Hand-over after the visit to a contract packer.

They shift cartons between pallets and a packing line by hand. They want a six-axis collaborative arm on a linear floor track, with a vacuum gripper for cartons. We expect to sell 500 systems a year at a middle price.

**Work**
- Arm: 12.5 kg, gripper included, at 1300 mm from the base axis to the last wrist axis.
- Cartons up to 10 kg, from 150 × 200 to 200 × 300 mm on top, in ordinary leaky board.
- Track travel at least 2.2 m, at 0.9 m/s or more.
- One carton every 10 s, carried 1.2 m along the line and set down within 1 mm of the same spot each time.

**Place**
- Floor strip 3.8 m by 0.65 m for the track.
- The arm's mounting face at most 200 mm above the floor, so that it reaches low pallets.
- At most 170 kg complete, because it stands on an upper floor.
- Concrete, uneven by up to 3 mm. Drilling is allowed.
- Dust and some splashes: IP54 for the arm.
- People walk past without a fence, so the cell will be assessed to ISO 10218.
- If power fails or someone presses stop, the arm must hold its pose and keep the carton.

**Fits**
- Arm foot: four M8 on a 170 mm circle, as on their pedestals.
- Tool face: ISO 9409-1-50-4-M6.
- A separate control cabinet gives 48 V and 1015 W continuous, with 24 V for auxiliaries. Compressed air is at 6 bar.

**Our shop**
We build robots, with our own machining and sheet-metal work. The longest milling bed takes about 2.5 m, and long sheets do not fit the deburring tumbler.

# The design

**Loads at full stretch**

1. **Arm torque.** The rated load alone puts 12.5 kg × 9.81 × 1.30 m = 160 N·m on the shoulder. With the links I estimate 275 N·m there and 135 N·m at the elbow, still to be tested. A 10 kg carton leaves 2.5 kg for the gripper.

**Keeping the arm low on a short strip**

2. **Layout.** The arm rides on a carriage over a beam with two rails, and the energy chain lies in a tray beside it. Foot plate 10, beam 100, carriage 55 and adapter 15 add up to 180 mm. A chain under the beam loses: its loop is 190 mm high, so the arm would stand far above 200.

3. **Track drive.** A ball screw of 32 mm with a 40 mm lead needs 1350 rpm for 0.9 m/s. Over the 2.65 m that travel and carriage need, it whirls below 1200 rpm, however its ends are held. A rack leaves greased teeth open to carton dust. I take a steel-corded AT10 belt, 32 wide.
   - A 30-tooth pulley moves 300 mm a turn, so 1 m/s is 200 rpm, or 3000 rpm at the motor through 15:1.
   - 1.27 N·m × 15 / 0.0477 m = 399 N, rated at 360 N after losses. About 61 kg moves (arm 33.5, load 12.5, carriage 15), which gives 5.9 m/s².
   - The motor lies inside the beam. Pointing outward it would add about 160 mm of floor length.

4. **Beam.** The extruded aluminium section has about 4980 mm², or 43 kg over 3.2 m. In steel the same section weighs 125 kg and breaks the 170 kg limit. One 3.2 m length does not fit the milling bed, so lengths of 2405 and 795 butt on a foot with a dowel and a diamond pin. Their rail seats are milled.

5. **End of travel.** Limit switches trip 90 mm before the buffers. At 1 m/s the carriage carries 30 J. After 50 ms the motor's brake pulls about 409 N over the last 40 mm and takes 16 J. The remaining 14 J go into a 50 J buffer.

**Light wrists, strong shoulder**

6. **Three joint sizes.** One size throughout would save patterns, but the large reducer and motor weigh 4.6 kg against 0.7 kg for the small ones. Three large wrists add 11.7 kg at 1.18 m, or 135 N·m, and lift the shoulder to 410 N·m, past its 330 N·m peak.

| Joint | Holds (estimate) | Motor rated / peak | Reducer, continuous |
|---|---|---|---|
| Base | no weight | 216 / 330 N·m | 281 |
| Shoulder | 275 | 216 / 330 | 281 |
| Elbow | 135 | 108 / 150 | 140 |
| Wrists | 39, deep carton sideways 45 | 40 / 54 | 51 |

7. **Inside a joint.** A strain wave reducer with a crossed roller output bearing gives 101:1 in a short length. Frameless motor, brake, encoders and drive board stand behind it on one hollow axis, with the wires through the middle. One encoder reads the motor and one the output.

8. **Brake.** Without power a spring pushes a pin between the six arms of a star. The star sits in a slip clutch, so the reducer does not take the whole shock. In the large joint it slips at 2 × 0.4 × 405 N × 14.5 mm × 101 = 475 N·m, above the motor's peak. The rotor may turn up to 60° before an arm meets the pin, which is 0.6° at the joint.

9. **Links.** The upper arm is a 110 × 4 tube, 401 mm long. Under 275 N·m it bends by at most 0.00085 rad, or 0.8 mm at the wrist. An 80 mm tube with the same wall bends 2.7 times as far.

10. **Seams.** Spigots stand in collars, held by radial screws under rubber bands. The joints stay slim and each seam opens from outside.

**Gripping leaky board**

11. **Cups.** Fifteen 50 mm bellows cups share one chamber. A centred 200 × 300 carton covers twelve. If leakage leaves only 0.2 bar, they hold 12 × 1963 mm² × 0.02 N/mm² = 471 N against a weight of 98 N. A centred 150 × 200 carton covers six if its long side lies across the gripper, and they hold half of that. Valves in the nipples shut uncovered cups. The ejector's air valve is open without power, so a stop does not drop the carton.

**Wires, air and dust**

12. **Cables.** One screened cable and four 6 mm hoses run through the chain. Inside the arm, power and data pass from board to board. The gripper's hose is clipped outside with a loop at each joint, which limits the joints to at most one turn either way.

13. **Sealing.** Lip rings close the outputs, gaskets the lids, bands the seam screws and soft foam the slit at the force sensor.

**How 500 a year are made**

- Joint housings and elbow bend: sand-cast A356 round one core, then milled. At 500 to 1000 of each a year I avoid die-casting dies.
- Beam, carriage, keel, idler fork and drive head: extruded 6063, sawn and machined. Their long features must follow one section.
- Output flanges, stator supports and tube ends: turned 6061. Rotor shafts: turned C45 with ground seats.
- Trays and bridge: laser-cut, folded DC01. Long edges are brushed, since they miss the tumbler.
- Lids and gripper hood: moulded, drawn straight off the core.
- Bought: reducers, motors, bearings, encoders, solenoids, rails, blocks, belt, chain, gearmotor, force sensor, ejector and cups.

**Assembly and service**

1. Pin the beam, clamp it to five feet, level with the jack screws, shim and anchor. Fit the rails.
2. Run on the blocks and carriage, fit idler and drive head, thread the belt, and close the head with its bearing cover.
3. Clamp both belt ends to the keel in the open, push keel and carriage together and screw them. Close the far end and tension the belt. The same joint lets the belt be changed with the arm on.
4. Fit tray, chain, bridge and junction box.
5. Build each joint as a cartridge, put it into its housing from the output end, and add brake, encoders and board from the lid's side.
6. Join the arm from the foot outward, laying the wires as each seam closes. Fit lids, gripper and hose.

**Check against the brief**

- 12.5 kg at 1300 mm: reach met, 612.7 + 571.55 + 119.85 = 1304 mm. The load isn't shown yet, even for gentle moves at full stretch: the estimates leave 55 N·m of shoulder peak but only 15 N·m of elbow peak to accelerate, and just 6 and 5 N·m of what the two reducers bear continuously. Both torques must be worked out again from weighed links. It is missed as an endless hold: shoulder and elbow exceed their motors' rating, so the controller must still be made to reckon the motors' heat from their current and end such a dwell on the brakes. A deep carton held sideways does the same to wrist 1.
- Cartons: weight held by calculation; board leakage and fast moves to be tested. The gripper's 2.5 kg is an estimate with no margin, to be weighed. The single chamber also grips a neighbouring carton under its cups, so small cartons must be picked from a free side.
- Travel and speed: met, 2.5 m and 1 m/s, where 2.2 and 0.9 are asked.
- 10 s cycle: planned moves take 7.9 s with 1.3 m of track; to be tested.
- 1 mm repeatability: to be tested, belt stretch and gearbox play included.
- Floor strip: met, 3.41 × 0.55 m over jack screws and cable socket, within 3.8 × 0.65.
- Mounting height: met, 180 mm, or 183 with 3 mm of levelling, below the 200 allowed.
- Mass: to be weighed; 165 kg is an estimate: fixed track 114, carriage 15, arm 33.5, gripper 2.5. Scanners are not in it, and only 5 kg are left. The air tank is to stand on the floor below, if the packer allows it; that is still to be asked.
- Uneven floor: met. The 10 mm jack screws keep 7 mm of thread at 3 mm.
- IP54: to be tested.
- ISO 10218: missed without scanners, and to be assessed with them. The force sensor feels contact at the tool only, and the track carries 30 J at full speed. Safety laser scanners must slow arm and track when someone comes near and stop both before contact; their places and distances are to be worked out from measured stops, and passers-by will cost cycle time.
- Power failure: pose held after up to 0.6° of play per joint and any slip; to be tested. At full stretch the shoulder's play alone lowers the wrist 14 mm: does the packer still count that as holding? The carton stays on while air flows. If air fails too, the need to keep the carton is missed: a non-return valve only slows the loss. An air tank on the floor below, with its own non-return valve and line, must feed the ejector until the carton is taken off; its size is to be worked out from 105 l/min, that time and the lowest pressure at which the cups still hold. Even if it may fall from 6 to 3 bar, each minute takes 105 / 3 = 35 l of tank, which is too heavy for the 5 kg left upstairs.
- Foot and tool face: met, four M8 on 170 mm, and four M6 on 50 mm with a 31.5 mm recess and a 6 mm pin.
- Supply: met in normal running, 400 W at the track motor's shaft + 48 V × 7.3 A = 750 W, which leaves 265 of the 1015 W for that motor's losses. Its servo drive goes into the cabinet, and its brake and the limit switches use the 24 V. Air use is 105 l/min at 5 bar.
- Middle price: not costed; parts and work at 500 a year must be added up before release.
- Wear part: missed. Near the ends of its turns, the outside hose bends tighter at the clips than the 30 mm that is usual for long life: a full turn lays 2π × 54 = 339 mm of the last wrist's 500 mm loop round the joint and leaves 161 mm for the bends. The joint limits must be narrowed until it keeps 30 mm, since a split hose can drop the carton. How far is to be worked out from the bends measured on a dressed arm.

The model below has neither scanners nor air tank yet, nor the narrower joint limits; it must not be released without all three.

design.py (build123d, millimetres) builds the pieces and their assembly, and ends with product, the parts list, where each made piece names the folder of its shop programs. Its other words: bodies: what moves as one, the first standing still; joins: how the copies of a body hold; joints: a tree, each at 0 in the pose drawn; holds_by: the pair that keeps a setting, or hand, or load; couples: gears, screws, belts and cables; order: each copy with the way it comes from, and how far; show: about six seconds of the product at work; stands: false if it is held, hung or bolted down; mounted: what a wall, door or bench holds; beside: lies by the product; flexes: a piece that bends as the hinge; yearly: how many are made in a year; spec: the ratings, loads, sizes and flows of such a product; drives: what moves each axis; tools: tool points with their payload; unit: two parts of one bought reducer or screw; harnesses: wires and cables with their ends, holds and runs, cut to length; tolerances: datums, sizes and fits that matter, by piece. Part 1 of 5:

FILE: design.py
"""Six-axis collaborative arm, 12.5 kg at 1300 mm, on a belt-driven floor track, with a vacuum gripper for cartons."""

from contextlib import contextmanager
from dataclasses import dataclass, replace
from functools import cache
from math import atan2, copysign, cos, degrees, hypot, pi, radians, sin, sqrt, tan
from types import SimpleNamespace as Sizes

from build123d import *


# ---------------------------------------------------------------- sizes: the arm's skeleton and pose
SHOULDER_HEIGHT, UPPER_ARM, FOREARM = 180.7, 612.7, 571.55
SHOULDER_OFFSET, ELBOW_OFFSET, WRIST_OFFSET = 176, 137, 174.15
WRIST_2_LENGTH, WRIST_3_LENGTH = 119.85, 116.55
WRIST_1_LENGTH = WRIST_OFFSET - SHOULDER_OFFSET + ELBOW_OFFSET
POSE = Sizes(base=202.5, shoulder=20.5, elbow=96.5, wrist_1=-117, wrist_2=105, wrist_3=169)

# ---------------------------------------------------------------- sizes: fits and standard parts
FIT, SPIGOT_FIT, BOND, BEARING_PLAY, LEAD_IN, RUNNING_GAP = 0.04, 0.1, 0.08, 0.03, 0.5, 0.5
PRESS, BEARING_PRESS = 0.025, 0.01  # on ground seats
REGISTER = Sizes(play=0.01, length=1.5, rim_play=0.3)  # centres the motor on the reducer
GASKET, GASKET_FREE = 0.8, 1  # flat gaskets, screwed down and as cut
CLINCH = Sizes(hole=5.4, shank=0.9, d=7.9, height=2, mate=5)  # self-clinching nut M4, and the hole in the sheet that is screwed to it
PITCH = {2.5: 0.45, 3: 0.5, 4: 0.7, 5: 0.8, 6: 1, 8: 1.25, 10: 1.5}
CLEARANCE = {2.5: 2.9, 3: 3.4, 4: 4.5, 5: 5.5, 6: 6.6, 8: 9}
COUNTERBORE = {3: 6.5, 4: 8, 5: 10, 6: 11, 8: 15}
CAP_HEAD = {2.5: (4.5, 2), 3: (5.5, 2.5), 4: (7, 3), 5: (8.5, 4), 6: (10, 5), 8: (13, 6)}  # ISO 4762: head, key
SUNK_HEAD, SUNK_BELOW = 2.24, 0.15  # ISO 10642: head in diameters, and how far it lies under the face
BEARINGS = {"6804": Sizes(d=20, outer=32, width=7, race=23.8), "6805": Sizes(d=25, outer=37, width=7, race=28.8), "6004": Sizes(d=20, outer=42, width=12, race=27),
            "6701": Sizes(d=12, outer=18, width=4, race=13.8), "6703": Sizes(d=17, outer=23, width=4, race=18.8)}

# ---------------------------------------------------------------- sizes: the joints
# A seam is a spigot in a collar, clocked by a dowel in a slot, with radial screws under a rubber band.
SEAM_4 = Sizes(name="4", d=148, spigot=133, width=12.5, screw=5, length=16, count=12)
SEAM_3 = Sizes(name="3", d=115, spigot=102, width=10.5, screw=4, length=12, count=12)
SEAM_FOREARM = Sizes(name="forearm", d=106, spigot=93, width=10.5, screw=4, length=12, count=12)
SEAM_2 = Sizes(name="2", d=89, spigot=75, width=8.5, screw=3, length=12, count=8)
SEAM_DOWEL = Sizes(d=4, length=8, z=-3.5, slot=6)
BAND_GROOVE, BAND_PROUD, BAND_STRETCH = 0.5, 1, 1.8
NECK_BLEND, LID_WALL, LID_FLOOR, LID_SCREW_INSET, LUG_D, LUG_DEPTH = 5, 2.2, 2.2, 6, 9, 9
LID_ROWS = [(0, 0), (0.3, 0.015), (0.6, 0.04), (0.85, 0.08), (0.96, 0.125), (1, 0.19)]  # share of the height, share of the radius drawn in
LID_LIP = Sizes(proud=1.2, height=2)  # round the rim, beyond the housing
FLANGE_COLLAR, FLANGE_WEB, SEAL_WIDTH, SEAL_DEPTH, SEAL_SQUEEZE, FELT = 7, 5, 3, 2.5, 0.3, 3.5
PLATE_THICK, PRELOAD_SPRING, LEAD_HOLE, BOARD_THICK, SPACER, WINDING_GAP = 9, 1, 7, 1.6, 15, 1.5
# The brake is a slip clutch: the star is free on the shaft, between two linings (friction 0.4) that a disc spring presses through two keyed washers.
# When the pin stops the star, the joints slip to rest at 475, 225 and 90 N m: above their peak torque, and under two thirds of what their reducers bear for a moment.
# A shim under the circlip is chosen to bring the spring to its fitted height within 0.05. That is past the top of its curve, so 0.3 of wear still leaves 435, 225 and 84 N m.
BRAKE = Sizes(seat=3, washer=1, lining=0.5, star=1.5, shim=0.3, circlip=1.2, arms=6, flat=0.7)  # seat: above the bearing plate
CIRCLIP_GROOVE = 1.3  # its width to DIN 471, which also asks for 1.5 of shaft beyond it
STAR_Z = BRAKE.seat + BRAKE.washer + BRAKE.lining
BRAKE_SPRING_Z = STAR_Z + BRAKE.star + BRAKE.lining + BRAKE.washer
MOTOR_RING_Z, SHAFT_END_Z, OUTPUT_RING_Z, RING_WIDTH = 0.7, 11.7, 12.3, 2  # above the bearing plate
SPACER_ANGLE, SOLENOID_ANGLE, READER_ANGLE, LEAD_ANGLE, TAIL_SCREW_SPAN = 30, 90, 210, 330, 17
PLUNGER = Sizes(d=4, tip=0.6, head=6.5, head_x=8.5, end=12, stroke=3, z=STAR_Z + BRAKE.star / 2)  # the brake solenoid's pin
SPIDER = Sizes(arm=9, boss=6.5, thick=2.5, height=6, lip=0.8, wall=2.5, eye_gap=3.3, eye_angle=15, mouth=3.5, blend=3.5)
BUS_GROMMET = Sizes(bore=2.6, hole=6, d=8.5, lip=1)  # slit, and drawn tight on the bus by its hole
TUBE_BUSH = 6
TUBE_END = Sizes(length=5, thread=6.5, pitch=1, slot=(4, 1.5))  # beyond the output flange: for the nut, and a slot to hold against it
# A tail is all that stands behind the motor: bearings, brake, encoders and board.
TAIL_LARGE = Sizes(name="large", bearing="6805", bore=19, tube=18, tube_bore=13, tube_thread=16, tube_bearing="6703", ring=42, clutch=34, spacer_r=38, board=92)
TAIL_SMALL = Sizes(name="small", bearing="6804", bore=15, tube=14, tube_bore=9, tube_thread=12, tube_bearing="6701", ring=32, clutch=25, spacer_r=26.5, board=66)


@dataclass(eq=False)
class JointSize:
    """One size of joint. Z is its axis, with the output below and the lid above; the side port lies along +X."""

    name: str
    seam: Sizes
    tail: Sizes
    radius: float
    wall: float
    out: float  # from the port's axis to the output flange's shoulder
    port: float  # from the joint's axis to the port's face
    rim: tuple  # height and slant of the housing's rim
    crown: tuple  # height and slant of the lid's top
    lid_screws: tuple
    clips: tuple  # angles of the blind holes for a hose clip, between the reducer's screws
    gear: Sizes
    motor: Sizes
    web: float
    ledge: float
    spring: Sizes  # of the brake
    board: Sizes  # its name, and the plugs for the bus from the shaft, the bus from the port and the motor

    def __post_init__(self):
        self.bearing, self.tube_bearing = BEARINGS[self.tail.bearing], BEARINGS[self.tail.tube_bearing]
        self.gear_face = 1 - self.out
        self.gear_back = self.gear_face + self.gear.length
        self.race_face = self.gear_back - self.gear.brim - self.gear.race
        self.ledge_face = self.gear_back + self.web
        self.sleeve_r = self.motor.d / 2 + 3
        self.stack_start = self.ledge_face + WINDING_GAP + self.motor.winding
        self.stack_end = self.stack_start + self.motor.stack
        self.plate_face = self.stack_end + self.motor.winding + WINDING_GAP
        self.deck = self.plate_face + PLATE_THICK
        self.register = self.gear.output - 4
        self.eye_r = max(self.sleeve_r, self.tail.board / 2) + SPIDER.eye_gap


SIZE_4 = JointSize("4", SEAM_4, TAIL_LARGE, radius=75, wall=4.5, out=82, port=SHOULDER_OFFSET - 82, rim=(61, 22), crown=(87, 12), lid_screws=(36, 108, 180, 252, 324), clips=(210, 90), web=5, ledge=10,
                   gear=Sizes(size=32, d=142, circle=132, output=122, output_circle=100, teeth=82, length=42, race=24, brim=3, cam=18, screw=40, output_screw=16),
                   motor=Sizes(d=115, bore=74, hub=36, stack=40, winding=6), spring=Sizes(thick=0.65, free=1.6, fitted=0.8, newtons=405),
                   board=Sizes(name="large", shaft="JST VH", port="JST VH", motor="Mega-Fit", pegs=[(32.7, -15.95)]))
SIZE_3 = JointSize("3", SEAM_3, TAIL_LARGE, radius=58.5, wall=4, out=68, port=72, rim=(46, 20), crown=(72, 6), lid_screws=(35, 115, 245, 325), clips=(), web=4, ledge=8,
                   gear=Sizes(size=25, d=110, circle=102, output=94, output_circle=77, teeth=64, length=34, race=17, brim=3, cam=14, screw=30, output_screw=12),
                   motor=Sizes(d=85, bore=53, hub=32, stack=28, winding=5), spring=Sizes(thick=0.5, free=1.4, fitted=0.65, newtons=190),
                   board=Sizes(name="elbow", shaft="JST XH", port="JST VH", motor="JST VH", pegs=[]))
SIZE_2 = JointSize("2", SEAM_2, TAIL_SMALL, radius=45.5, wall=4, out=61, port=WRIST_2_LENGTH - 61, rim=(35, 19), crown=(50, 9), lid_screws=(60, 180, 300), clips=(270,), web=4, ledge=7,
                   gear=Sizes(size=17, d=80, circle=74, output=60, output_circle=54, teeth=43, length=28, race=13, brim=3, cam=12, screw=25, output_screw=12),
                   motor=Sizes(d=60, bore=38, hub=26, stack=16, winding=4), spring=Sizes(thick=0.35, free=1, fitted=0.45, newtons=100),
                   board=Sizes(name="small", shaft="JST XH", port="JST XH", motor="Nano-Fit", pegs=[]))
LONG_PORT = WRIST_1_LENGTH - SIZE_2.out  # the second wrist has a longer neck

# ---------------------------------------------------------------- sizes: foot, tubes, elbow and tool end
BASE = Sizes(d=190, rim=24, height=SHOULDER_HEIGHT - SIZE_4.out, blend=20, circle=170, pocket=17, seat=22, pin=8, pin_depth=10, pin_slot=3, socket_z=15, socket_flat=93, spot_face=26)
# Earth screws M4 on bare faces: in a pocket under the foot, on a spot face beside its socket, and on the carriage.
EARTH = Sizes(thread=9, lug=0.8, angle=112, r=80, pocket=14, depth=7, outside=(32, 86, 12), carriage=(55, 152))
BEND = Sizes(inlet=ELBOW_OFFSET - SIZE_3.out, outlet=69.5, wall=4.5)
UPPER_TUBE, FOREARM_TUBE = Sizes(d=110, wall=4, clip_angle=50, clips=(95, 335)), Sizes(d=80, wall=2.5, clip_angle=-5, clips=(70, 310))
UPPER_ROOT = Sizes(seam=SEAM_4, tube=UPPER_TUBE, land=6, flare=22, length=34)
UPPER_HEAD = Sizes(seam=SEAM_3, tube=UPPER_TUBE, land=3, flare=3, length=12)
FOREARM_ROOT = Sizes(seam=SEAM_FOREARM, tube=FOREARM_TUBE, land=14, flare=12, length=32)
FOREARM_HEAD = Sizes(seam=SEAM_2, tube=FOREARM_TUBE, land=3, flare=5, length=14)
TUBE_STUB = 6
HOSE_CLIP = Sizes(length=12, foot=6, heel=5, side=9.5, stand=9, bore=5.8, wall=1.6, thread=7.2)  # screwed to the far side of each link
UPPER_TUBE.length = UPPER_ARM - SIZE_4.port - SIZE_3.port - UPPER_ROOT.length - UPPER_HEAD.length
FOREARM_TUBE.length = FOREARM - BEND.outlet - SIZE_2.port - FOREARM_ROOT.length - FOREARM_HEAD.length
TOOL = Sizes(length=37, web=4, sensor_d=80, sensor=8, hub=52, rim=68, relief=0.5, inner_circle=40, outer_circle=74, lead_r=32, board=56, spacer=7, spacer_r=22, socket_z=17, spot_face=14, clip_z=25, clip_angle=-90)
TOOL_SEAL = Sizes(gap=1, free=1.5)
ISO_FLANGE = Sizes(d=63, circle=50, recess=31.5, pin=6, boss=6.5)  # ISO 9409-1-50-4-M6
ISO_FLANGE.thick = WRIST_3_LENGTH - SIZE_2.out - TOOL.length - TOOL.sensor

# ---------------------------------------------------------------- sizes: the track (heights from the beam's underside)
# The limit switches trip 5 beyond the travel, 90 before the buffers. From 1 m/s, with 50 ms until the brake grips, 14 J are left for a buffer that takes 50;
# with a dead switch and the motor still pulling, 37 J. The blocks stay on the rails even with a buffer crushed flat.
TRAVEL = (-565, 1935)
BEAM = Sizes(width=220, height=100, length=2405, tail=795, window=120, start=-915, wall=4, chamber=166, valley=136, valley_z=96, side_slots=(26, 50, 74), screw_x=101, screw_z=(10, 90), lead_y=36, dowel=(97, 9))
DIAMOND_PIN = Sizes(d=8, length=16, shank=9, press=0.02, play=0.03, land=1.2, waist=6)  # the second pin in the beam's butt and under the adapter plate
SLOT = Sizes(mouth=6.5, lip=3.5, width=13, depth=6)
RAIL = Sizes(x=86, width=20, height=17.5, length=3080, start=-800, first=40, pitch=60, holes=51)  # ISO 12090 size 20
SEAT = Sizes(ridges=(73, 101), depth=2, shoulder=3, play=0.3)  # rail and blocks on the tray's side lie against milled shoulders; the carriage lines up the other rail
BLOCK = Sizes(width=44, length=77.5, top=30, ys=(-65, 125), holes=(32, 36), grease_z=25)
GREASE_TUBE = Sizes(d=8, bore=3, thread=6, reach=5, flats=7, lengths=(120, 60))  # from the front and the rear blocks to the caps' faces
SLOT_BAR = Sizes(width=12, thick=5)
FOOT = Sizes(left=-340, right=185, width=100, thick=10, first=-745, pitch=745, count=5, anchors=(-175, 165), jack_span=64)
CLAMP = Sizes(width=30, height=40, length=70, screw=15)
CLEAT = Sizes(height=34, thick=5, span=70)
END_PLATE = Sizes(thick=12, height=125, corner=10, ear_x=-157, ear_z=(12, 100), socket_x=-129, socket_z=(72, 31))
MOTOR_SOCKET = Sizes(d=20, flange=26, thick=2, holes=19.8)  # M23 flange socket
BUFFER = Sizes(width=70, z=(101, 124), length=30, plate=2, ears=100, span=86)
IDLER_HOOD = Sizes(width=96, length=135, flange=3, wall=3, roof=2, gap=1, mouth=10, play=1.5, screws=(72, 70), screw_y=-85)
HEAD = Sizes(width=160, depth=163, nose=14, boss=16, floor=5, roof=12, front=10, cover=4, screw_x=62, pulley_y=-90, lid_d=92, lid_depth=1.5, bearing_boss=50, dowels=((-90, 119), (-158, 56.5)))
STRIP = Sizes(width=36, thick=1, start=22, drop=82)
PULLEY = Sizes(teeth=30, d=93.7, width=37, z=56.5, gap=(7.6, 5), depth=2.4, bore=16, key=5, keyway=10.3)  # AT10
PULLEY_FLANGE = Sizes(d=100, pilot=60, thick=2, circle=74, screws=6)
BELT = Sizes(width=32, back=2, pitch=10, tooth=2.5, tip=5, flank=25)  # AT10
GEARBOX = Sizes(side=60, x=-49.5, holes=44, length=235)
FORK = Sizes(width=72, cheek=14, web=14, reach=52, height=80, take_up=10, screw_x=29, jack_x=11, jack=40, guide=4, play=0.4)
CARRIAGE = Sizes(width=244, length=426, top=155, deck=15, skirt=9, skirt_z=95, cap=12, cap_seam=70)
KEEL = Sizes(width=80, play=0.3, groove=(30, 22), relief_y=85, screws=(56, 22), screw_y=191)
KEEL_COVER = Sizes(width=160, length=38, thick=2, span=100)
BELT_CLAMP = Sizes(width=64, teeth=10, thick=5.5, channel=39, play=0.1, holes=(52, 60), ys=(-75, 35))
FLAG = Sizes(length=120, thick=3, span=70, y=66)
ADAPTER = Sizes(width=216, front=-100, back=135, thick=15, screws=((88, 122), (88, 60), (88, -65)), pin_y=-25, clip=(84, 84))
SWITCH = Sizes(places=(-580, -390, 2050), length=44, side=12, z=84, plate=(76, 28, 4), span=60, screws=20)  # each senses 16 beyond its middle, and is set along its slot
TERMINAL = Sizes(length=66, wall=3, end=14, top=93)  # the carriage's skirt passes over it on its way to the buffers
TRAY = Sizes(x=-268.5, width=137, height=82, start=-790, end=2280, end_height=105, screw_span=50)
BOX = Sizes(front=-945, length=200, height=115, bend=8, tab=18, socket=(-850, 48), air=(28, 24), air_z=33, port_z=83, port_holes=24, signal_x=38)
BRIDGE = Sizes(left=-347, right=18, front=-215, back=-107, wide_back=-48, step=-203, height=40, screws=(-287, -192, -97, -2), cable_x=-125)
SHEET, SHEET_BEND = 2, 2
EDGE_BREAK = 0.3  # on the laser-cut edges of pieces that are too long for the tumbler
CABLE_GROMMET = Sizes(bore=8, hole=16, d=20, lip=2)
CHAIN = Sizes(width=120, height=35, pitch=46, side=8, fixed=500, moving=-100, bend_y=1110, screw=16, screw_span=76)
CABLE_CLAMP = Sizes(length=112, width=12, half=14, span=98, grip=0.3, box=-735, fixed=470, moving=-118, lanes=((-36, 6), (-20, 6), (-4, 6), (12, 6), (34, 8)))
MANIFOLD = Sizes(x=93, y=-161, width=32, length=100, height=30, pitch=20, port_z=12, span=86, swivels=(0, 0, 0, -120))
BELT_TOP = PULLEY.z + PULLEY.d / 2 + BELT.back
DRIVE_Y = BEAM.start - END_PLATE.thick + HEAD.pulley_y
BEAM_END = BEAM.start + BEAM.length + BEAM.tail
IDLER_Y = BEAM_END - FORK.take_up - FORK.web - FORK.reach
CHAIN_RADIUS = CARRIAGE.top / 2

# ---------------------------------------------------------------- sizes: the gripper and its load
GRIPPER = Sizes(length=340, width=184, corner=29, thick=15, rim=5.5, plate=6, bumper=4.5, play=0.4)
CHAMBER = Sizes(land=10.5, corner=30, roof=2.5, floor=2.5, boss=15, ribs=(14, 8))
CUP = Sizes(d=50, height=38, pitch=58, rows=53, count=5, thread=10)
STEM = Sizes(x=-45, d=34, height=94, flange=5, circle=23, bore=12, seat=2)
HOOD = Sizes(wall=2, fullness=3.2, cover_x=55, cover_d=66, cover_z=82, air_x=-98, plug_x=-118, pad_z=45, pad=2.5, screws=(146, 66), vent=2.5, vent_pitch=11)
HOOD_ROWS = [(-168, 66, 3), (-167, 70, 12), (-164, 77, 22), (-158, 84, 30), (-150, 88, 36), (-138, 90, 40), (-118, 90, 43), (-90, 90, 44), (-62, 90, 45), (-36, 90, 48), (-10, 90, 60),
             (15, 90, 74), (40, 90, 82), (65, 90, 83), (90, 90, 81), (115, 90, 74), (137, 90, 62), (150, 88, 50), (158, 84, 39), (164, 77, 26), (167, 70, 13), (168, 66, 3)]  # x, half width, height
EJECTOR = Sizes(x=60, y=CUP.rows / 2, length=90, width=30, height=42, foot=8, span=102, air_z=16, port=16, seal=18, cord=2, groove=1.6, silencer=(24, 38))
PALLET = Sizes(at=(478, -945), turn=-3, side=500, depth=440, height=62, board=9, slat=62)
CARTON, TOP_CARTON = (158, 200, 136), (190, 290, 142)


# ================================================================ features that many pieces share
X, Y, Z = Vector(1, 0, 0), Vector(0, 1, 0), Vector(0, 0, 1)
ON_FLOOR = (Align.CENTER, Align.CENTER, Align.MIN)


@dataclass
class Drilling:
    """A hole from its mouth along a direction; depth is that of the full diameter."""

    at: Vector
    along: Vector
    d: float
    depth: float
    blind: bool = False
    tap: float = 0
    tap_depth: float = 0
    pitch: float = 0
    counterbore: tuple = (0, 0)
    countersink: float = 0
    reamed: bool = False


def polar(r, angle, z=0):
    return Vector(r * cos(radians(angle)), r * sin(radians(angle)), z)


def on_circle(d, count, z, along, start=0):
    return [(polar(d / 2, start + 360 * k / count, z), along) for k in range(count)]


def radial(d, count, z, start=0):
    return [(polar(d / 2, start + 360 * k / count, z), -polar(1, start + 360 * k / count)) for k in range(count)]


def grid(xs, ys, zs, along):
    return [(Vector(x, y, z), along) for x in xs for y in ys for z in zs]


def pair(span, middle=0):
    return middle - span / 2, middle + span / 2


def plain(spots, d, depth, **more):
    return [Drilling(at, along, d, depth, **more) for at, along in spots]


def clear(spots, screw, depth, sunk=0):
    return plain(spots, CLEARANCE[screw], depth, counterbore=(COUNTERBORE[screw], sunk) if sunk else (0, 0))


def countersunk(spots, screw, depth):
    return plain(spots, CLEARANCE[screw], depth, countersink=SUNK_HEAD * screw + 2 * SUNK_BELOW)


def tapped(spots, screw, depth, through=False, pitch=0):
    pitch = pitch or PITCH[screw]
    return plain(spots, round(screw - pitch + 0.01, 1), depth if through else depth + 3 * pitch, blind=not through, tap=screw, tap_depth=depth, pitch=pitch)


def clinched(spots):
    return plain(spots, CLINCH.hole, SHEET)


def carried(place, holes):
    """The same holes, seen from the frame in which place is given."""
    return [replace(h, at=point(place, h.at), along=way(place, h.along)) for h in holes]


def point(place, at=(0, 0, 0)):
    return (place * Pos(Vector(at))).position


def way(place, along):
    return point(place, along) - place.position


def outline(corners, plane=Plane.XY):
    """A sketch through corners (u, v), or (u, v, radius) where they are rounded."""
    with BuildSketch(plane) as sketch:
        area = sum(a[0] * b[1] - a[1] * b[0] for a, b in zip(corners, [*corners[1:], corners[0]]))
        Polygon(*[c[:2] for c in (corners if area > 0 else corners[::-1])], align=None)
        for u, v, radius in [c for c in corners if len(c) > 2 and c[2]]:
            fillet(sketch.vertices().sort_by_distance((u, v, 0))[0], radius)
    return sketch.sketch


def oblong(u0, u1, v0, v1, radius=0):
    return [(u0, v0, radius), (u1, v0, radius), (u1, v1, radius), (u0, v1, radius)]


def both_sides(half):
    return [*half, *[(-c[0], *c[1:]) for c in reversed(half)]]


def chamfered(profile):
    """Corners (radius, height), with two in the place of each (radius, height, chamfer)."""
    corners = []
    for before, corner, after in zip([profile[-1], *profile], profile, [*profile[1:], profile[0]]):
        here = Vector(corner[:2])
        corners += [here + (Vector(side[:2]) - here).normalized() * corner[2] for side in (before, after)] if len(corner) > 2 else [here]
    return [(c.X, c.Y) for c in corners]


def turn(profile, mode=Mode.ADD, axis=Axis.Z):
    revolve(outline(chamfered(profile), Plane.XZ if axis == Axis.Z else Plane.YX), axis, mode=mode)


def ring(inner, outer, z0, z1):
    return [(inner / 2, z0), (outer / 2, z0), (outer / 2, z1), (inner / 2, z1)]


def block(x0, x1, y0, y1, z0, z1, radius=0, mode=Mode.ADD):
    extrude(outline(oblong(x0, x1, y0, y1, radius), Plane.XY.offset(z0)), z1 - z0, mode=mode)


def boss(at, along, d, length, mode=Mode.ADD):
    with Locations(Plane(at, z_dir=along)):
        Cylinder(d / 2, length, align=ON_FLOOR, mode=mode)


def hexagon(flats, z0, z1, mode=Mode.ADD):
    extrude(outline([tuple(polar(flats / sqrt(3), 60 * k))[:2] for k in range(6)], Plane.XY.offset(z0)), z1 - z0, mode=mode)


def drill(*patterns):
    """Cuts holes with their counterbores, countersinks, threads and drill points."""
    cutters = []
    for h in [h for holes in patterns for h in holes]:
        r, (wide, sunk) = h.d / 2, h.counterbore
        end = h.depth if h.blind else h.depth + 0.6
        if h.tap:
            side = [(h.tap / 2, 0), (h.tap / 2, h.tap_depth), (r, h.tap_depth), (r, end)] if h.blind else [(h.tap / 2, 0), (h.tap / 2, end)]
        elif h.countersink:
            side = [(h.countersink / 2, 0), (r, h.countersink / 2 - r), (r, end)]
        else:
            side = [(wide / 2, 0), (wide / 2, sunk), (r, sunk), (r, end)] if wide else [(r, 0), (r, end)]
        section = Face(Wire.make_polygon([(u, 0, v) for u, v in [(0, 0), *side, (0, end + 0.6 * r * h.blind)]]))
        cutters.append(Plane(h.at, z_dir=h.along) * Solid.revolve(section, 360, Axis.Z))
    add(cutters, mode=Mode.SUBTRACT)


def fold(sheet):
    """A flat base on z = 0 with flanges (from, to, outside height, corner radius) bent up from its edges, taken anticlockwise."""
    extrude(outline(sheet.base), sheet.thick)
    inner, outer = sheet.bend, sheet.bend + sheet.thick
    for start, end, height, corner in sheet.flanges:
        run = Vector(end) - Vector(start)
        out = run.normalized().cross(Z)
        section = Plane(Vector(start), x_dir=out, z_dir=-run)
        revolve(outline(oblong(0, run.length, 0, sheet.thick), Plane(Vector(start), x_dir=run, z_dir=out)), Axis(Vector(start) + Z * outer, section.z_dir), 90)
        leg = [(0, outer), (run.length, outer), (run.length, height, corner), (0, height, corner)]
        extrude(outline(leg, Plane(Vector(start) + out * inner, x_dir=run, z_dir=out)), sheet.thick)


def break_edges(piece, thick):
    """Rounds the edges between a sheet's narrow cut faces and its skins, except in the short reliefs."""
    cut = [face for face in piece.faces() if any(abs(edge.length - thick) < 0.01 and edge.geom_type == GeomType.LINE for edge in face.edges())]
    skin_edges = {edge for face in piece.faces() if face not in cut for edge in face.edges()}
    fillet([edge for face in cut for edge in face.edges() if edge in skin_edges and edge.length > 2 * thick], EDGE_BREAK)


# ================================================================ standard parts
def make_screw(standard, d, length):
    head, key = CAP_HEAD[d]
    shank = [(0, -length), (d / 2, -length, 0.12 * d)]
    with BuildPart() as screw:
        if standard == "ISO4762":
            top = d
            turn([*shank, (d / 2, 0), (head / 2, 0), (head / 2, top, 0.1 * d), (0, top)])
        elif standard == "ISO7380":
            top, key = 0.55 * d, 0.62 * d
            turn([*shank, (d / 2, 0), (0.95 * d, 0), (0.95 * d, 0.08 * d), (0.86 * d, 0.22 * d), (0.39 * d, top), (0, top)])
        else:
            top, key = 0, 0.62 * d
            turn([*shank, (d / 2, (1 - SUNK_HEAD) * d / 2), (SUNK_HEAD * d / 2, 0), (0, 0)])
        hexagon(key, top - 0.42 * d, top, Mode.SUBTRACT)
    return screw.part


def make_set_screw(d, length):
    with BuildPart() as screw:
        turn([(0, -length), (d / 2, -length, d / 10), (d / 2, 0), (0, 0)])
        hexagon(d / 2, -0.65 * d, 0, Mode.SUBTRACT)
    return screw.part


def make_clinch_nut():
    with BuildPart() as nut:
        turn([(2, -CLINCH.shank), (CLINCH.hole / 2, -CLINCH.shank), (CLINCH.hole / 2, 0), (CLINCH.d / 2, 0), (CLINCH.d / 2, CLINCH.height), (2, CLINCH.height)])
    return nut.part


def make_o_ring(bore, cord):
    with BuildPart() as seal:
        Torus((bore + cord) / 2, cord / 2)
    return seal.part


def make_ring(inner, outer, width):
    with BuildPart() as part:
        turn(ring(inner, outer, 0, width))
    return part.part


def make_inner_ring(b):
    return make_ring(b.d, b.race, b.width)


def make_outer_ring(b):
    with BuildPart() as part:
        turn([(b.race / 2 + 0.05, 0), (b.outer / 2, 0, 0.3), (b.outer / 2, b.width, 0.3), (b.race / 2 + 0.05, b.width)])
    return part.part


def make_dowel(d, length):
    with BuildPart() as dowel:
        turn([(0, 0), (d / 2, 0, d / 10), (d / 2, length, d / 10), (0, length)])
    return dowel.part


def make_diamond_pin():
    """Its head bears on two lands along Y only, and gives way 0.09 to each side along X."""
    p = DIAMOND_PIN
    shank, head = (p.d + p.press) / 2, (p.d - p.play) / 2
    with BuildPart() as pin:
        turn([(0, 0), (shank, 0, LEAD_IN), (shank, p.shank), (head, p.shank), (head, p.length, LEAD_IN), (0, p.length)])
        for side in (-1, 1):
            relief = [(side * p.land / 2, -p.d / 2), (side * p.waist / 2, 0), (side * p.land / 2, p.d / 2), (side * p.d, p.d / 2), (side * p.d, -p.d / 2)]
            extrude(outline(relief, Plane.XY.offset(p.shank)), p.length, dir=Z, mode=Mode.SUBTRACT)
    return pin.part


def make_spacer():
    with BuildPart() as spacer:
        hexagon(5.5, 0, SPACER)
        boss((0, 0, 0), -Z, 3, 6)
        boss((0, 0, SPACER), -Z, 3, 8, Mode.SUBTRACT)
    return spacer.part


def make_grommet(g, panel):
    with BuildPart() as grommet:
        turn([(g.bore / 2, -g.lip), (g.d / 2, -g.lip, g.lip / 2), (g.d / 2, 0), (g.hole / 2, 0), (g.hole / 2, panel), (g.d / 2, panel), (g.d / 2, panel + g.lip, g.lip / 2), (g.bore / 2, panel + g.lip)])
    return grommet.part


def make_bush(hole, length):
    r = hole / 2
    with BuildPart() as bush:
        turn([(r - 0.5, -length), (r + 0.05, -length, 0.3), (r + 0.05, 0), (r + 0.8, 0), (r + 0.8, 0.6), (r - 0.5, 0.6, 0.4)])
    return bush.part


def make_socket(thread, reach, flats, nose, height, mouth):
    """A round panel socket or fitting: thread below z = 0, hexagon and nose above."""
    with BuildPart() as socket:
        turn([(0, -reach), (thread / 2, -reach, LEAD_IN), (thread / 2, 0), (0, 0)])
        hexagon(flats, 0, 3)
        turn([(0, 3), (nose / 2, 3), (nose / 2, height, LEAD_IN), (mouth / 2, height), (mouth / 2, 4), (0, 4)])
    return socket.part


def make_panel_nut(thread, flats):
    with BuildPart() as nut:
        hexagon(flats, 0, 3)
        boss((0, 0, 0), Z, thread, 3, Mode.SUBTRACT)
    return nut.part


def make_push_in(thread, reach, flats, height, bore):
    with BuildPart() as fitting:
        turn([(0, -reach), (thread / 2, -reach, LEAD_IN), (thread / 2, 0), (0, 0)])
        hexagon(flats, 0, 5)
        turn([(0, 5), (flats / 2 - 1, 5), (flats / 2 - 1, height - 3, LEAD_IN), (bore / 2 + 2, height - 3), (bore / 2 + 2, height - 1.5), (flats / 2 - 1, height - 1.5), (flats / 2 - 1, height), (0, height)])
        boss((0, 0, -reach), Z, bore, reach + height, Mode.SUBTRACT)
    return fitting.part


def make_straight_plug():
    with BuildPart() as plug:
        turn([(0, -4), (4, -4, 0.3), (4, 0), (5, 0), (5, 9, LEAD_IN), (4.2, 9), (4.2, 19), (2.8, 26), (0, 26)])
    return plug.part


def make_angled_plug(pin, depth, d, height, reach):
    """Its pin goes down into a socket whose mouth is at z = 0; the cable leaves along +X."""
    with BuildPart() as plug:
        turn([(0, -depth), (pin / 2, -depth, 0.3), (pin / 2, 0), (d / 2, 0), (d / 2, height + d / 2, d / 6), (0, height + d / 2)])
        boss((0, 0, height), X, 0.75 * d, reach)
    return plug.part


# ================================================================ the seams
def facing(at, along):
    """A frame whose Z lies along a direction in the XZ plane, and whose Y stays Y."""
    return Location(Plane(at, x_dir=Y.cross(along), z_dir=along))


def collar_holes(seam):
    """In a collar whose face is z = 0 and which lies below it."""
    return countersunk(radial(seam.d - 2 * BAND_GROOVE, seam.count, -seam.width / 2, 180 / seam.count), seam.screw, (seam.d - seam.spigot) / 2 - BAND_GROOVE)


def spigot_holes(seam, through=False):
    """In a spigot whose shoulder is z = 0 and which lies below it."""
    return tapped(radial(seam.spigot, seam.count, -seam.width / 2, 180 / seam.count), seam.screw, 2 * seam.screw + 0.5, through)


def dowel_hole(seam):
    """In a spigot, on the side of +X."""
    return plain(radial(seam.spigot, 1, SEAM_DOWEL.z), SEAM_DOWEL.d, SEAM_DOWEL.length / 2, blind=True, reamed=True)


def dowel_slot(seam):
    """Through a collar, on the side of +X."""
    return oblong(seam.spigot / 2 - 2.5, seam.d / 2 + 2, *pair(SEAM_DOWEL.d + FIT), 1.9)


def cut_dowel_slot(seam, collar):
    extrude(outline(dowel_slot(seam), Plane(collar)), -SEAM_DOWEL.slot, mode=Mode.SUBTRACT)


def mouth_chamfer(at, inward, d):
    return Solid.make_cone(d / 2 + LEAD_IN + 1, d / 2 + LEAD_IN - 1, 2, Plane(Vector(at) - inward, z_dir=inward))


def band_sizes(seam):
    """Bore, outside and width of a band before it is stretched into its groove."""
    return seam.d - 2 * BAND_GROOVE - BAND_STRETCH, seam.d + 2 * BAND_PROUD, seam.width - 0.2


def make_band(seam):
    return make_ring(*band_sizes(seam))


# ================================================================ housings and lids
def slanted(height, slant, x=0):
    return Plane((x, 0, height), x_dir=(cos(radians(slant)), 0, sin(radians(slant))), z_dir=(-sin(radians(slant)), 0, cos(radians(slant))))


def lid_spots(s):
    """The lid's screws in the plane of the rim."""
    return [Vector(p.X / cos(radians(s.rim[1])), p.Y) for p in (polar(s.radius - LID_SCREW_INSET, a) for a in s.lid_screws)]


@cache
def neck(s, port):
    """The side port, lofted from a saddle on the barrel to the round collar so that the two flow into each other."""
    big, small, end, count = s.radius, s.seam.d / 2, port - s.seam.width, 48

    def row(t):
        for a in [2 * pi * k / count for k in range(count)]:
            crease = Vector(sqrt(big**2 - (small * sin(a)) ** 2), small * sin(a), small * cos(a))
            saddle = polar(big - 0.3 - (big - small) * sin(a) ** 8, 90 * sin(a) * (0.86 + 0.14 * sin(a) ** 4), (small + NECK_BLEND) * cos(a) * (1 + 0.1 * sin(a) ** 2))
            yield saddle * (1 - t) ** 2 + crease * 2 * t * (1 - t) + Vector(end, crease.Y, crease.Z) * t**2

    def loop(points):
        return Edge.make_spline(list(points), periodic=True, parameters=list(range(count + 1)))

    rows = [loop(row(k / 4)) for k in range(5)]
    root = loop(Vector(-big / 4, 0.6 * p.Y, p.Z / 4) for p in row(0))
    skin = Shell.make_loft([Wire(r) for r in rows]).faces()
    return Solid(Shell([*skin, Face.make_surface_from_curves(root, rows[0]), Face(Wire(root)), Face(Wire(rows[-1]))])).fix()


def housing_room(s, port, stock=0, past=1):
    """The inside of a housing; with stock on the machined faces it is the sand core."""
    inner, wide, mouth = s.radius - s.wall, s.seam.d / 2 - s.wall - 0.5, s.seam.spigot / 2 - stock
    ledge_top, collar, rim = s.ledge_face + s.ledge, port - s.seam.width, slanted(*s.rim)
    with BuildPart() as room:
        turn([(0, 0), (wide, 0), (wide, collar - 1), (mouth, collar - 1), (mouth, port + past), (0, port + past)], axis=Axis.X)
        boss((0, 0, ledge_top), -Z, 2 * s.radius + 2, s.out, Mode.SUBTRACT)
        turn([(0, -s.out - past), (s.gear.d / 2 - stock, -s.out - past), (s.gear.d / 2 - stock, s.ledge_face - stock), (s.sleeve_r + 0.5 - stock, s.ledge_face - stock),
              (s.sleeve_r + 0.5 - stock, ledge_top), (inner, ledge_top), (inner, 3 * s.radius), (0, 3 * s.radius)])
        split(bisect_by=rim.offset(past), keep=Keep.BOTTOM)
        with BuildSketch(rim.offset(-LUG_DEPTH)):
            for spot, angle in zip(lid_spots(s), s.lid_screws):
                with Locations(spot + polar(LUG_D, angle)):
                    SlotCenterToCenter(2 * LUG_D, LUG_D, rotation=angle)
        extrude(amount=LUG_DEPTH + (stock or past), mode=Mode.SUBTRACT)
    return room.part


def gear_spots(s, z):
    return on_circle(s.gear.circle, 12, z, Z, 15)


def output_spots(s, z):
    return on_circle(s.gear.output_circle, s.seam.count, z, Z)


def clip_holes(spots, wall=0):
    """For the hose clips' screws: blind, or through a wall."""
    return tapped(spots, 4, wall or HOSE_CLIP.thread, through=bool(wall))


def housing_holes(s, port):
    return Sizes(gear=tapped(gear_spots(s, s.ledge_face), s.seam.screw, s.ledge, through=True),
                 seam=carried(facing((port, 0, 0), X), collar_holes(s.seam)),
                 clips=clip_holes([spot for angle in s.clips for spot in radial(2 * s.radius, 1, s.ledge_face + s.ledge / 2, angle)]),
                 lid=carried(Location(slanted(*s.rim)), tapped([(p, -Z) for p in lid_spots(s)], 3, 6)))


def make_housing(s, port):
    with BuildPart() as housing:
        turn([(0, RUNNING_GAP - s.out), (s.radius, RUNNING_GAP - s.out), (s.radius, 2 * s.radius), (0, 2 * s.radius)])
        add(neck(s, port))
        boss((port, 0, 0), -X, s.seam.d - 2 * BAND_GROOVE, s.seam.width + 1)
        split(bisect_by=slanted(*s.rim), keep=Keep.BOTTOM)
        add(housing_room(s, port), mode=Mode.SUBTRACT)
        add([mouth_chamfer((0, 0, RUNNING_GAP - s.out), Z, s.gear.d), mouth_chamfer((port, 0, 0), -X, s.seam.spigot)], mode=Mode.SUBTRACT)
        cut_dowel_slot(s.seam, facing((port, 0, 0), X))
        drill(*vars(housing_holes(s, port)).values())
    return housing.part


def lid_body(s, wall=0):
    """The lid's outside, or with a wall its inside, standing on the plane of its rim."""
    rim, wires = slanted(*s.rim), []
    for share, drawn_in in LID_ROWS:
        height, slant = (a + (b - a) * share for a, b in zip(s.rim, (s.crown[0] - GASKET - wall, s.crown[1])))
        r = (s.radius + 0.7) * (1 - drawn_in) - wall * (1 - 0.7 * share**8)
        wires.append(Location(rim).inverse() * Wire(Edge.make_ellipse(r / cos(radians(slant)), r, slanted(height, slant, -0.05 * s.radius * share))))
    return Solid.make_loft(wires)


def lid_outside(s):
    r = s.radius + LID_LIP.proud
    with BuildPart() as outside:
        with BuildSketch():
            Ellipse(r / cos(radians(s.rim[1])), r)
        extrude(amount=LID_LIP.height)
        add(lid_body(s))
    return outside.part


def lid_wells(s, grown=0):
    """The drafted wells in which the lid's screws sit; grown by a wall they are its bosses."""
    start, depth = (-1, s.radius) if grown else (LID_FLOOR, s.radius)
    return [Solid.make_cone(3.1 + grown, 3.1 + grown + depth * tan(radians(1)), depth, Plane(p + Z * start)) for p in lid_spots(s)]


def lid_room(s):
    return lid_body(s, LID_WALL).cut(*lid_wells(s, 1.6))


def lid_holes(s):
    return clear([(p + Z * LID_FLOOR, -Z) for p in lid_spots(s)], 3, LID_FLOOR)


def make_lid(s):
    with BuildPart() as lid:
        add(lid_outside(s))
        add(lid_room(s), mode=Mode.SUBTRACT)
        add(lid_wells(s), mode=Mode.SUBTRACT)
        drill(lid_holes(s))
    return lid.part


def make_lid_gasket(s):
    stretch = 1 / cos(radians(s.rim[1]))
    with BuildPart() as gasket:
        with BuildSketch() as sketch:
            Ellipse(s.radius * stretch, s.radius)
            Ellipse((s.radius - s.wall) * stretch, s.radius - s.wall, mode=Mode.SUBTRACT)
            with Locations(*lid_spots(s)):
                Circle(LUG_D / 2)
            fillet([v for v in sketch.edges().filter_by(GeomType.ELLIPSE).vertices() if min((Vector(v) - p).length for p in lid_spots(s)) < LUG_D / 2 + 0.01], 1.5)
        extrude(amount=GASKET_FREE)
        drill(clear([(p, Z) for p in lid_spots(s)], 3, GASKET_FREE))
    return gasket.part


# ================================================================ inside a joint, the main turned pieces in the joint's frame
def output_flange_profile(s):
    tip, collar, spigot, recess = -s.out - s.seam.width, s.gear.d / 2 - 0.3, (s.seam.spigot - SPIGOT_FIT) / 2, s.gear.output_circle / 2 - 1.6 * s.seam.screw
    groove = 2.5 - s.out
    return [(s.tail.tube_thread / 2, s.gear_face - FLANGE_WEB, 0.3), (recess, s.gear_face - FLANGE_WEB), (recess, tip, 1), (spigot, tip, LEAD_IN), (spigot, -s.out), (collar, -s.out),
            (collar, groove), (s.gear.d / 2 - SEAL_DEPTH, groove), (s.gear.d / 2 - SEAL_DEPTH, groove + SEAL_WIDTH), (collar, groove + SEAL_WIDTH),
            (collar, FLANGE_COLLAR - s.out, 0.3), (s.gear.output / 2, FLANGE_COLLAR - s.out, LEAD_IN), (s.gear.output / 2, s.gear_face), (s.tail.tube_thread / 2, s.gear_face, 0.2)]


def output_flange_holes(s):
    return Sizes(gear=clear(output_spots(s, -s.out - s.seam.width), s.seam.screw, s.seam.width + 1, sunk=s.seam.screw + 1),
                 seam=carried(Pos(0, 0, -s.out), spigot_holes(s.seam) + dowel_hole(s.seam)))


def make_output_flange(s):
    with BuildPart() as flange:
        turn(output_flange_profile(s))
        drill(*vars(output_flange_holes(s)).values())
    return flange.part


def make_output_seal(s):
    lip = s.gear.d / 2
    with BuildPart() as seal:
        turn([(lip - SEAL_DEPTH, 0.2), (lip - 1, 0.2), (lip + SEAL_SQUEEZE, 1.2), (lip + SEAL_SQUEEZE, SEAL_WIDTH - 1.2), (lip - 1, SEAL_WIDTH - 0.2), (lip - SEAL_DEPTH, SEAL_WIDTH - 0.2)])
    return seal.part


def tube_foot(s):
    return s.gear_face - FLANGE_WEB - TUBE_END.length


def tube_slot(s):
    return oblong(*pair(s.tail.tube + 6), *pair(TUBE_END.slot[0]), 1.9)


def cable_tube_profile(s):
    seat, r, bore, pilot = s.deck + OUTPUT_RING_Z, s.tail.tube / 2 - 0.1, s.tail.tube_bore / 2, (s.tail.tube_thread - FIT) / 2
    journal, end = (s.tube_bearing.d - BEARING_PLAY) / 2, s.deck + SPACER + SPIDER.lip + s.tube_bearing.width
    return [(bore, tube_foot(s), 0.3), (pilot, tube_foot(s), 0.6), (pilot, s.gear_face), (r, s.gear_face), (r, seat), (journal, seat), (journal, end, 0.3), (bore, end)]


def make_cable_tube(s):
    """It goes in from the lid's side with its encoder ring on, and a nut draws its shoulder against the output flange. Its other end slides in the spider's bearing.

    With the nut off, flange, seal and reducer come away at one end, and spider, tube and brake at the other, and no bond is broken."""
    with BuildPart() as tube:
        turn(cable_tube_profile(s))
        extrude(outline(tube_slot(s), Plane.XY.offset(tube_foot(s))), TUBE_END.slot[1], mode=Mode.SUBTRACT)
    return tube.part


def stator_support_profile(s):
    b, seat, pilot = s.bearing, (s.motor.d + BOND) / 2, s.motor.d / 2 + 0.5
    lip, rim, bore = s.ledge_face - b.width, (s.gear.d - REGISTER.rim_play) / 2, (b.outer + BEARING_PLAY) / 2
    register, nose = (s.register - REGISTER.play) / 2, s.gear_back - REGISTER.length
    return [(b.outer / 2 - 2, lip - 1.5), (b.outer / 2 + 3, lip - 1.5, LEAD_IN), (b.outer / 2 + 3, nose), (register, nose, 0.3), (register, s.gear_back),
            (rim, s.gear_back), (rim, s.ledge_face, LEAD_IN), (s.sleeve_r, s.ledge_face),
            (s.sleeve_r, s.deck, LEAD_IN), (pilot, s.deck, LEAD_IN), (pilot, s.plate_face), (seat, s.plate_face), (seat, s.stack_start), (seat - 1, s.stack_start), (seat - 1, s.ledge_face),
            (bore, s.ledge_face, LEAD_IN), (bore, lip), (b.outer / 2 - 2, lip)]


def stator_support_holes(s):
    return Sizes(gear=clear(gear_spots(s, s.gear_back), s.seam.screw, s.web), plate=countersunk(radial(2 * s.sleeve_r, 3, s.deck - PLATE_THICK / 2), 3, 2.5))


def make_stator_support(s):
    with BuildPart() as support:
        turn(stator_support_profile(s))
        drill(*vars(stator_support_holes(s)).values())
    return support.part


def bearing_plate_profile(s):
    b, rim = s.bearing, (s.motor.d + 1 - FIT) / 2
    floor, bore = s.plate_face + b.width + PRELOAD_SPRING, (b.outer + BEARING_PLAY) / 2
    return [(bore, s.plate_face, LEAD_IN), (rim, s.plate_face, 0.2), (rim, s.deck, 0.3), (b.outer / 2 - 2.5, s.deck), (b.outer / 2 - 2.5, floor), (bore, floor)]


def tail_place(s, angle):
    """Where the solenoid or the encoder head stands: on the bearing plate at the rim of the rings, with X outward."""
    return Rot(0, 0, angle) * Pos(s.tail.ring / 2, 0, s.deck)


TAIL_UNIT_HOLES = clear(grid([8], pair(TAIL_SCREW_SPAN), [2], -Z), 2.5, 2)


def lead_spot(s):
    return polar((s.motor.d + s.motor.bore) / 4, LEAD_ANGLE, s.deck)


def bearing_plate_holes(s):
    unit = tapped([(h.at - Z * h.depth, -Z) for h in TAIL_UNIT_HOLES], 2.5, 5)
    return Sizes(rim=tapped(radial(s.motor.d + 1, 3, s.deck - PLATE_THICK / 2), 3, 6.5),
                 spacers=tapped(on_circle(2 * s.tail.spacer_r, 3, s.deck, -Z, SPACER_ANGLE), 3, PLATE_THICK, through=True),
                 units=[h for angle in (SOLENOID_ANGLE, READER_ANGLE) for h in carried(tail_place(s, angle), unit)],
                 leads=plain([(lead_spot(s), -Z)], LEAD_HOLE, PLATE_THICK))


def make_bearing_plate(s):
    with BuildPart() as plate:
        turn(bearing_plate_profile(s))
        drill(*vars(bearing_plate_holes(s)).values())
    return plate.part


def circlip_z(s):
    return s.deck + BRAKE_SPRING_Z + s.spring.fitted + BRAKE.shim


def rotor_shaft_profile(s, stock=0):
    """stock is what turning leaves on the seats that are ground."""
    b, bore, tip, end = s.bearing, s.tail.bore / 2, s.gear_face + 3, s.deck + SHAFT_END_Z
    cam, journal, shoulder, hub, star = (b.d - 1 + PRESS) / 2 + stock, (b.d + BEARING_PRESS) / 2 + stock, b.race / 2 - 0.3, (s.motor.hub - BOND) / 2, clutch_seat(s.tail) / 2
    groove = circlip_z(s) + BRAKE.circlip - CIRCLIP_GROOVE
    return [(bore, tip), (cam, tip, LEAD_IN), (cam, tip + s.gear.cam), (journal, tip + s.gear.cam, 0.2), (journal, s.ledge_face), (shoulder, s.ledge_face), (shoulder, s.stack_start - 2),
            (hub + 1.5, s.stack_start - 2), (hub + 1.5, s.stack_start), (hub, s.stack_start), (hub, s.stack_end + 1, 0.3), (shoulder, s.stack_end + 1), (shoulder, s.plate_face),
            (journal, s.plate_face), (journal, s.deck + BRAKE.seat, 0.3), (star, s.deck + BRAKE.seat), (star, groove), (star - 0.5, groove), (star - 0.5, groove + CIRCLIP_GROOVE),
            (star, groove + CIRCLIP_GROOVE), (star, end, 0.3), (bore, end)]


def clutch_seat(tail):
    return BEARINGS[tail.bearing].d - 2


def clutch_flats(tail):
    """Across the two flats that drive the brake's washers."""
    return clutch_seat(tail) - 2 * BRAKE.flat


def make_rotor_shaft(s):
    with BuildPart() as shaft:
        turn(rotor_shaft_profile(s))
        for x in pair(clutch_flats(s.tail) + 4):
            block(*pair(4, x), *pair(s.bearing.d), s.deck + BRAKE.seat, s.deck + SHAFT_END_Z, mode=Mode.SUBTRACT)
    return shaft.part


def make_brake_star(tail):
    with BuildPart() as star:
        with BuildSketch() as sketch:
            with PolarLocations(tail.ring / 4, BRAKE.arms):
                Rectangle(tail.ring / 2, 4)
            Circle(tail.ring / 2, mode=Mode.INTERSECT)
            Circle(tail.ring / 2 - 3.5)
            fillet([v for v in sketch.vertices() if abs(hypot(v.X, v.Y) - tail.ring / 2 + 3.5) < 0.01], 1)
            Circle(clutch_seat(tail) / 2 + 0.1, mode=Mode.SUBTRACT)
        extrude(amount=BRAKE.star)
    return star.part


def make_brake_washer(tail):
    with BuildPart() as washer:
        with BuildSketch():
            Circle(tail.clutch / 2)
            Circle(clutch_seat(tail) / 2 + 0.1, mode=Mode.SUBTRACT)
            with GridLocations(clutch_flats(tail) + 1.2, 0, 2, 1):
                Rectangle(1, 9)
        extrude(amount=BRAKE.washer)
    return washer.part


def make_brake_lining(tail):
    return make_ring(clutch_seat(tail) + 0.4, tail.clutch, BRAKE.lining)


def make_brake_spring(s):
    """As it sits, pressed through five sixths of its cone."""
    inner, outer = clutch_seat(s.tail) / 2 + 0.1, s.tail.clutch / 2
    with BuildPart() as spring:
        turn([(outer - 0.5, 0), (outer, 0), (outer, s.spring.thick), (inner + 0.5, s.spring.fitted), (inner, s.spring.fitted), (inner, s.spring.fitted - s.spring.thick)])
    return spring.part


def make_brake_shim(tail):
    return make_ring(clutch_seat(tail) + 0.1, clutch_seat(tail) + 7, BRAKE.shim)


def make_circlip(tail):  # DIN 471
    seat = clutch_seat(tail)
    with BuildPart() as clip:
        turn(ring(seat - 1, seat + 5, 0, BRAKE.circlip))
        block(0, seat, -1, 1, 0, BRAKE.circlip, mode=Mode.SUBTRACT)
    return clip.part

def make_motor_ring(tail):
    """z = 0 is the top of the bearing plate; its hub stands on the bearing's inner ring."""
    b = BEARINGS[tail.bearing]
    with BuildPart() as encoder_ring:
        turn(ring(b.d + 0.06, b.race - 0.6, b.width - PLATE_THICK, MOTOR_RING_Z))
        turn(ring(b.d + 0.06, tail.ring, MOTOR_RING_Z, MOTOR_RING_Z + RING_WIDTH))
    return encoder_ring.part


def spider_holes(s):
    return clear(on_circle(2 * s.tail.spacer_r, 3, SPIDER.height, -Z, SPACER_ANGLE), 3, SPIDER.height)


def spider_eye(s):
    """Open to the outside, so that the bus is laid in with its plug on."""
    with BuildSketch() as eye:
        with PolarLocations(s.eye_r, 1, SPIDER.eye_angle):
            Circle(BUS_GROMMET.hole / 2)
            with Locations((SPIDER.arm / 4, 0)):
                SlotCenterToCenter(SPIDER.arm / 2, SPIDER.mouth)
    return eye.sketch


def spider_plan(s):
    hub, knee, eye = s.tube_bearing.outer / 2 + SPIDER.wall + 0.5, polar(s.tail.spacer_r, SPACER_ANGLE), polar(s.eye_r, SPIDER.eye_angle)
    with BuildSketch() as plan:
        Circle(hub)
        with PolarLocations(s.tail.spacer_r / 2, 3, SPACER_ANGLE):
            SlotCenterToCenter(s.tail.spacer_r, SPIDER.arm)
        with Locations((knee + eye) / 2):
            SlotCenterToCenter((eye - knee).length, SPIDER.arm, rotation=degrees(atan2(eye.Y - knee.Y, eye.X - knee.X)))
        roots = [v for v in plan.edges().filter_by(GeomType.LINE).vertices() if abs(hypot(v.X, v.Y) - hub) < 0.01]
        fillet([*roots, plan.vertices().sort_by_distance(knee - Y * SPIDER.arm / 2)[0]], SPIDER.blend)
    return plan.sketch


def make_spider(s):
    """Carries the cable tube's end beside the output encoder, and the bus in its eye. It centres itself on the tube before its screws are drawn tight."""
    b, holes = s.tube_bearing, spider_holes(s)
    with BuildPart() as spider:
        extrude(spider_plan(s), SPIDER.thick)
        boss((0, 0, 0), Z, b.outer + 2 * SPIDER.wall, SPIDER.lip + b.width)
        for h in holes:
            boss(h.at, -Z, SPIDER.boss, SPIDER.height)
        boss((0, 0, 0), Z, b.outer - 2, SPIDER.lip, Mode.SUBTRACT)
        boss((0, 0, SPIDER.lip), Z, b.outer + BEARING_PLAY, b.width, Mode.SUBTRACT)
        add(mouth_chamfer((0, 0, SPIDER.lip + b.width), -Z, b.outer), mode=Mode.SUBTRACT)
        extrude(spider_eye(s), SPIDER.thick, mode=Mode.SUBTRACT)
        drill(holes)
    return spider.part


def board_holes(r):
    return plain(on_circle(2 * r, 3, BOARD_THICK, -Z, SPACER_ANGLE), 3.2, BOARD_THICK)


def make_drive_board(s):
    with BuildPart() as board:
        turn(ring(BUS_GROMMET.hole, s.tail.board, 0, BOARD_THICK))
        drill(board_holes(s.tail.spacer_r), plain([(Vector(x, y, 0), Z) for x, y in s.board.pegs], 1.8, BOARD_THICK))
    return board.part


def make_stator(s):
    m = s.motor
    with BuildPart() as stator:
        turn(ring(m.bore, m.d, s.stack_start, s.stack_end))
        turn([(r, z, 1.5) for r, z in ring(m.bore + 2, m.d - 4, s.stack_start - m.winding, s.stack_end + m.winding)])
    return stator.part


def make_rotor(s):
    with BuildPart() as rotor:
        turn(ring(s.motor.hub, s.motor.bore - 1.2, s.stack_start, s.stack_end))
    return rotor.part


def circular_spline_holes(s):
    return tapped(output_spots(s, s.gear_face), s.seam.screw, 2 * s.seam.screw + 1.5)


def make_circular_spline(s):
    """The toothed output ring, which is also the inner ring of the crossed roller bearing."""
    g, back = s.gear, s.gear_back - s.gear.brim - 1
    middle, roller, race = s.race_face + g.race / 2, g.race / 5, (g.output - FIT) / 2
    with BuildPart() as spline:
        turn([(g.teeth / 2 + 0.1, s.gear_face), (race, s.gear_face, LEAD_IN), (race, s.race_face - 1), (race - 3, s.race_face - 1), (race - 3, middle - roller), (race - 3 - roller, middle),
              (race - 3, middle + roller), (race - 3, back), (g.teeth / 2 + 1.5, back), (g.teeth / 2 + 1.5, s.gear_face + g.cam + 3), (g.teeth / 2 + 0.1, s.gear_face + g.cam + 3)])
        drill(circular_spline_holes(s))
    return spline.part


def gear_holes(s):
    return clear(gear_spots(s, s.race_face), s.seam.screw, s.gear.race + s.gear.brim)


def make_crossed_roller_ring(s):
    """The bearing's outer ring with its row of rollers."""
    g, back = s.gear, s.gear_back - s.gear.brim
    middle, roller, race = s.race_face + g.race / 2, g.race / 5, g.output / 2 - 2.95
    with BuildPart() as outer:
        turn([(race, s.race_face), ((g.d - SPIGOT_FIT) / 2, s.race_face, 0.3), ((g.d - SPIGOT_FIT) / 2, back), (race, back), (race, middle + roller), (race - roller, middle), (race, middle - roller)])
        drill(gear_holes(s))
    return outer.part


def make_flexspline(s):
    g, wall = s.gear, 0.6
    with BuildPart() as hat:
        turn([(g.teeth / 2 - wall, s.gear_face + 2), (g.teeth / 2, s.gear_face + 2), (g.teeth / 2, s.gear_back - g.brim), ((g.d - SPIGOT_FIT) / 2, s.gear_back - g.brim), ((g.d - SPIGOT_FIT) / 2, s.gear_back),
              (s.register / 2, s.gear_back), (s.register / 2, s.gear_back - g.brim + wall), (g.teeth / 2 - wall, s.gear_back - g.brim + wall)])
        drill(gear_holes(s))
    return hat.part


def make_wave_generator(s):
    """The cam with its thin ball bearing."""
    z0, z1, hub, rim = s.gear_face + 3, s.gear_face + 3 + s.gear.cam, (s.bearing.d - 1) / 2, s.gear.teeth / 2 - 0.7
    with BuildPart() as generator:
        turn([(hub, z0), (rim, z0, LEAD_IN), (rim, z1 - 3, LEAD_IN), (0.92 * rim, z1 - 3), (0.92 * rim, z1 - 4), (0.8 * rim, z1 - 4), (0.8 * rim, z1 - 3), (hub + 4, z1 - 3), (hub + 4, z1), (hub, z1)])
    return generator.part


def make_solenoid():
    with BuildPart() as solenoid:
        block(2, 14, -5.5, 5.5, 0, 11.5, 1)
        block(5, 11, *pair(TAIL_SCREW_SPAN + 6), 0, 2, 2)
        boss((0, 0, PLUNGER.z), X, PLUNGER.d + 0.1, PLUNGER.end, Mode.SUBTRACT)
        boss((PLUNGER.end, 0, PLUNGER.z), -X, PLUNGER.head + 0.1, PLUNGER.end - PLUNGER.head_x + PLUNGER.stroke, Mode.SUBTRACT)
        drill(TAIL_UNIT_HOLES)
    return solenoid.part


def make_solenoid_pin():
    """With power on it is pulled clear of the star; without, the solenoid's spring pushes it between two arms."""
    with BuildPart() as pin:
        boss((PLUNGER.tip, 0, PLUNGER.z), X, PLUNGER.d, PLUNGER.end - PLUNGER.tip)
        boss((PLUNGER.head_x, 0, PLUNGER.z), X, PLUNGER.head, PLUNGER.end - PLUNGER.head_x)
    return pin.part


def make_encoder_head():
    with BuildPart() as head:
        block(0.6, 10, -5.5, 5.5, 0, OUTPUT_RING_Z + RING_WIDTH + 0.5, 1)
        block(5, 11, *pair(TAIL_SCREW_SPAN + 6), 0, 2, 2)
        drill(TAIL_UNIT_HOLES)
    return head.part


# ================================================================ foot, tubes, elbow and tool end
BASE_PROFILE = [(SEAM_4.spigot / 2 + 4, 0, 1), (BASE.d / 2, 0, LEAD_IN), (BASE.d / 2, BASE.rim), (SEAM_4.d / 2, BASE.height - SEAM_4.width),
                (SEAM_4.d / 2 - BAND_GROOVE, BASE.height - SEAM_4.width), (SEAM_4.d / 2 - BAND_GROOVE, BASE.height), (SEAM_4.spigot / 2, BASE.height, LEAD_IN),
                (SEAM_4.spigot / 2, BASE.height - 14), (SEAM_4.spigot / 2 - 1, BASE.height - 15), (SEAM_4.spigot / 2 - 1, BASE.height - 28), (SEAM_4.spigot / 2 + 4, BASE.height - 40)]
BASE_HOLES = Sizes(bolts=clear(on_circle(BASE.circle, 4, BASE.seat, -Z, 45), 8, BASE.seat),
                   pin=plain(on_circle(BASE.circle, 1, 0, Z), BASE.pin, BASE.pin_depth, blind=True, reamed=True),
                   seam=carried(Pos(0, 0, BASE.height), collar_holes(SEAM_4)),
                   socket=tapped([(Vector(0, BASE.socket_flat, BASE.socket_z), -Y)], 16, BASE.socket_flat - 70, through=True, pitch=1.5),
                   earth=tapped([(polar(EARTH.r, EARTH.angle, EARTH.depth), Z)], 4, EARTH.thread), bond=tapped([(Vector(EARTH.outside), -Y)], 4, EARTH.thread))


def base_pockets():
    """Square notches with a round root about each bolt."""
    side = 2.5 * BASE.pocket
    with BuildSketch(Plane.XY.offset(BASE.seat)) as pockets:
        with PolarLocations(BASE.circle / 2 + (side - BASE.pocket) / sqrt(2), 4, 45):
            RectangleRounded(side, side, BASE.pocket / 2, rotation=45)
    return pockets.sketch


def earth_pocket():
    with BuildSketch() as pocket:
        with PolarLocations(EARTH.r - EARTH.pocket / 2, 1, EARTH.angle):
            SlotCenterToCenter(EARTH.pocket, EARTH.pocket)
    return pocket.sketch


def base_pin_slot():  # the second dowel only clocks the foot
    with BuildSketch() as slot:
        with Locations((-BASE.circle / 2, 0)):
            SlotCenterToCenter(BASE.pin_slot, BASE.pin + FIT / 2)
    return slot.sketch


def make_base():
    with BuildPart() as base:
        revolve(outline([(r, z, BASE.blend if z == BASE.rim else 0) for r, z in chamfered(BASE_PROFILE)], Plane.XZ), Axis.Z)
        extrude(base_pockets(), BASE.height, mode=Mode.SUBTRACT)
        extrude(base_pin_slot(), BASE.pin_depth, mode=Mode.SUBTRACT)
        boss((0, BASE.socket_flat, BASE.socket_z), Y, BASE.spot_face, 5, Mode.SUBTRACT)  # spot face for the socket
        extrude(earth_pocket(), EARTH.depth, mode=Mode.SUBTRACT)
        boss(EARTH.outside, Y, EARTH.pocket, BASE.d / 2 - EARTH.outside[1], Mode.SUBTRACT)
        cut_dowel_slot(SEAM_4, Pos(0, 0, BASE.height))
        drill(*vars(BASE_HOLES).values())
    return base.part
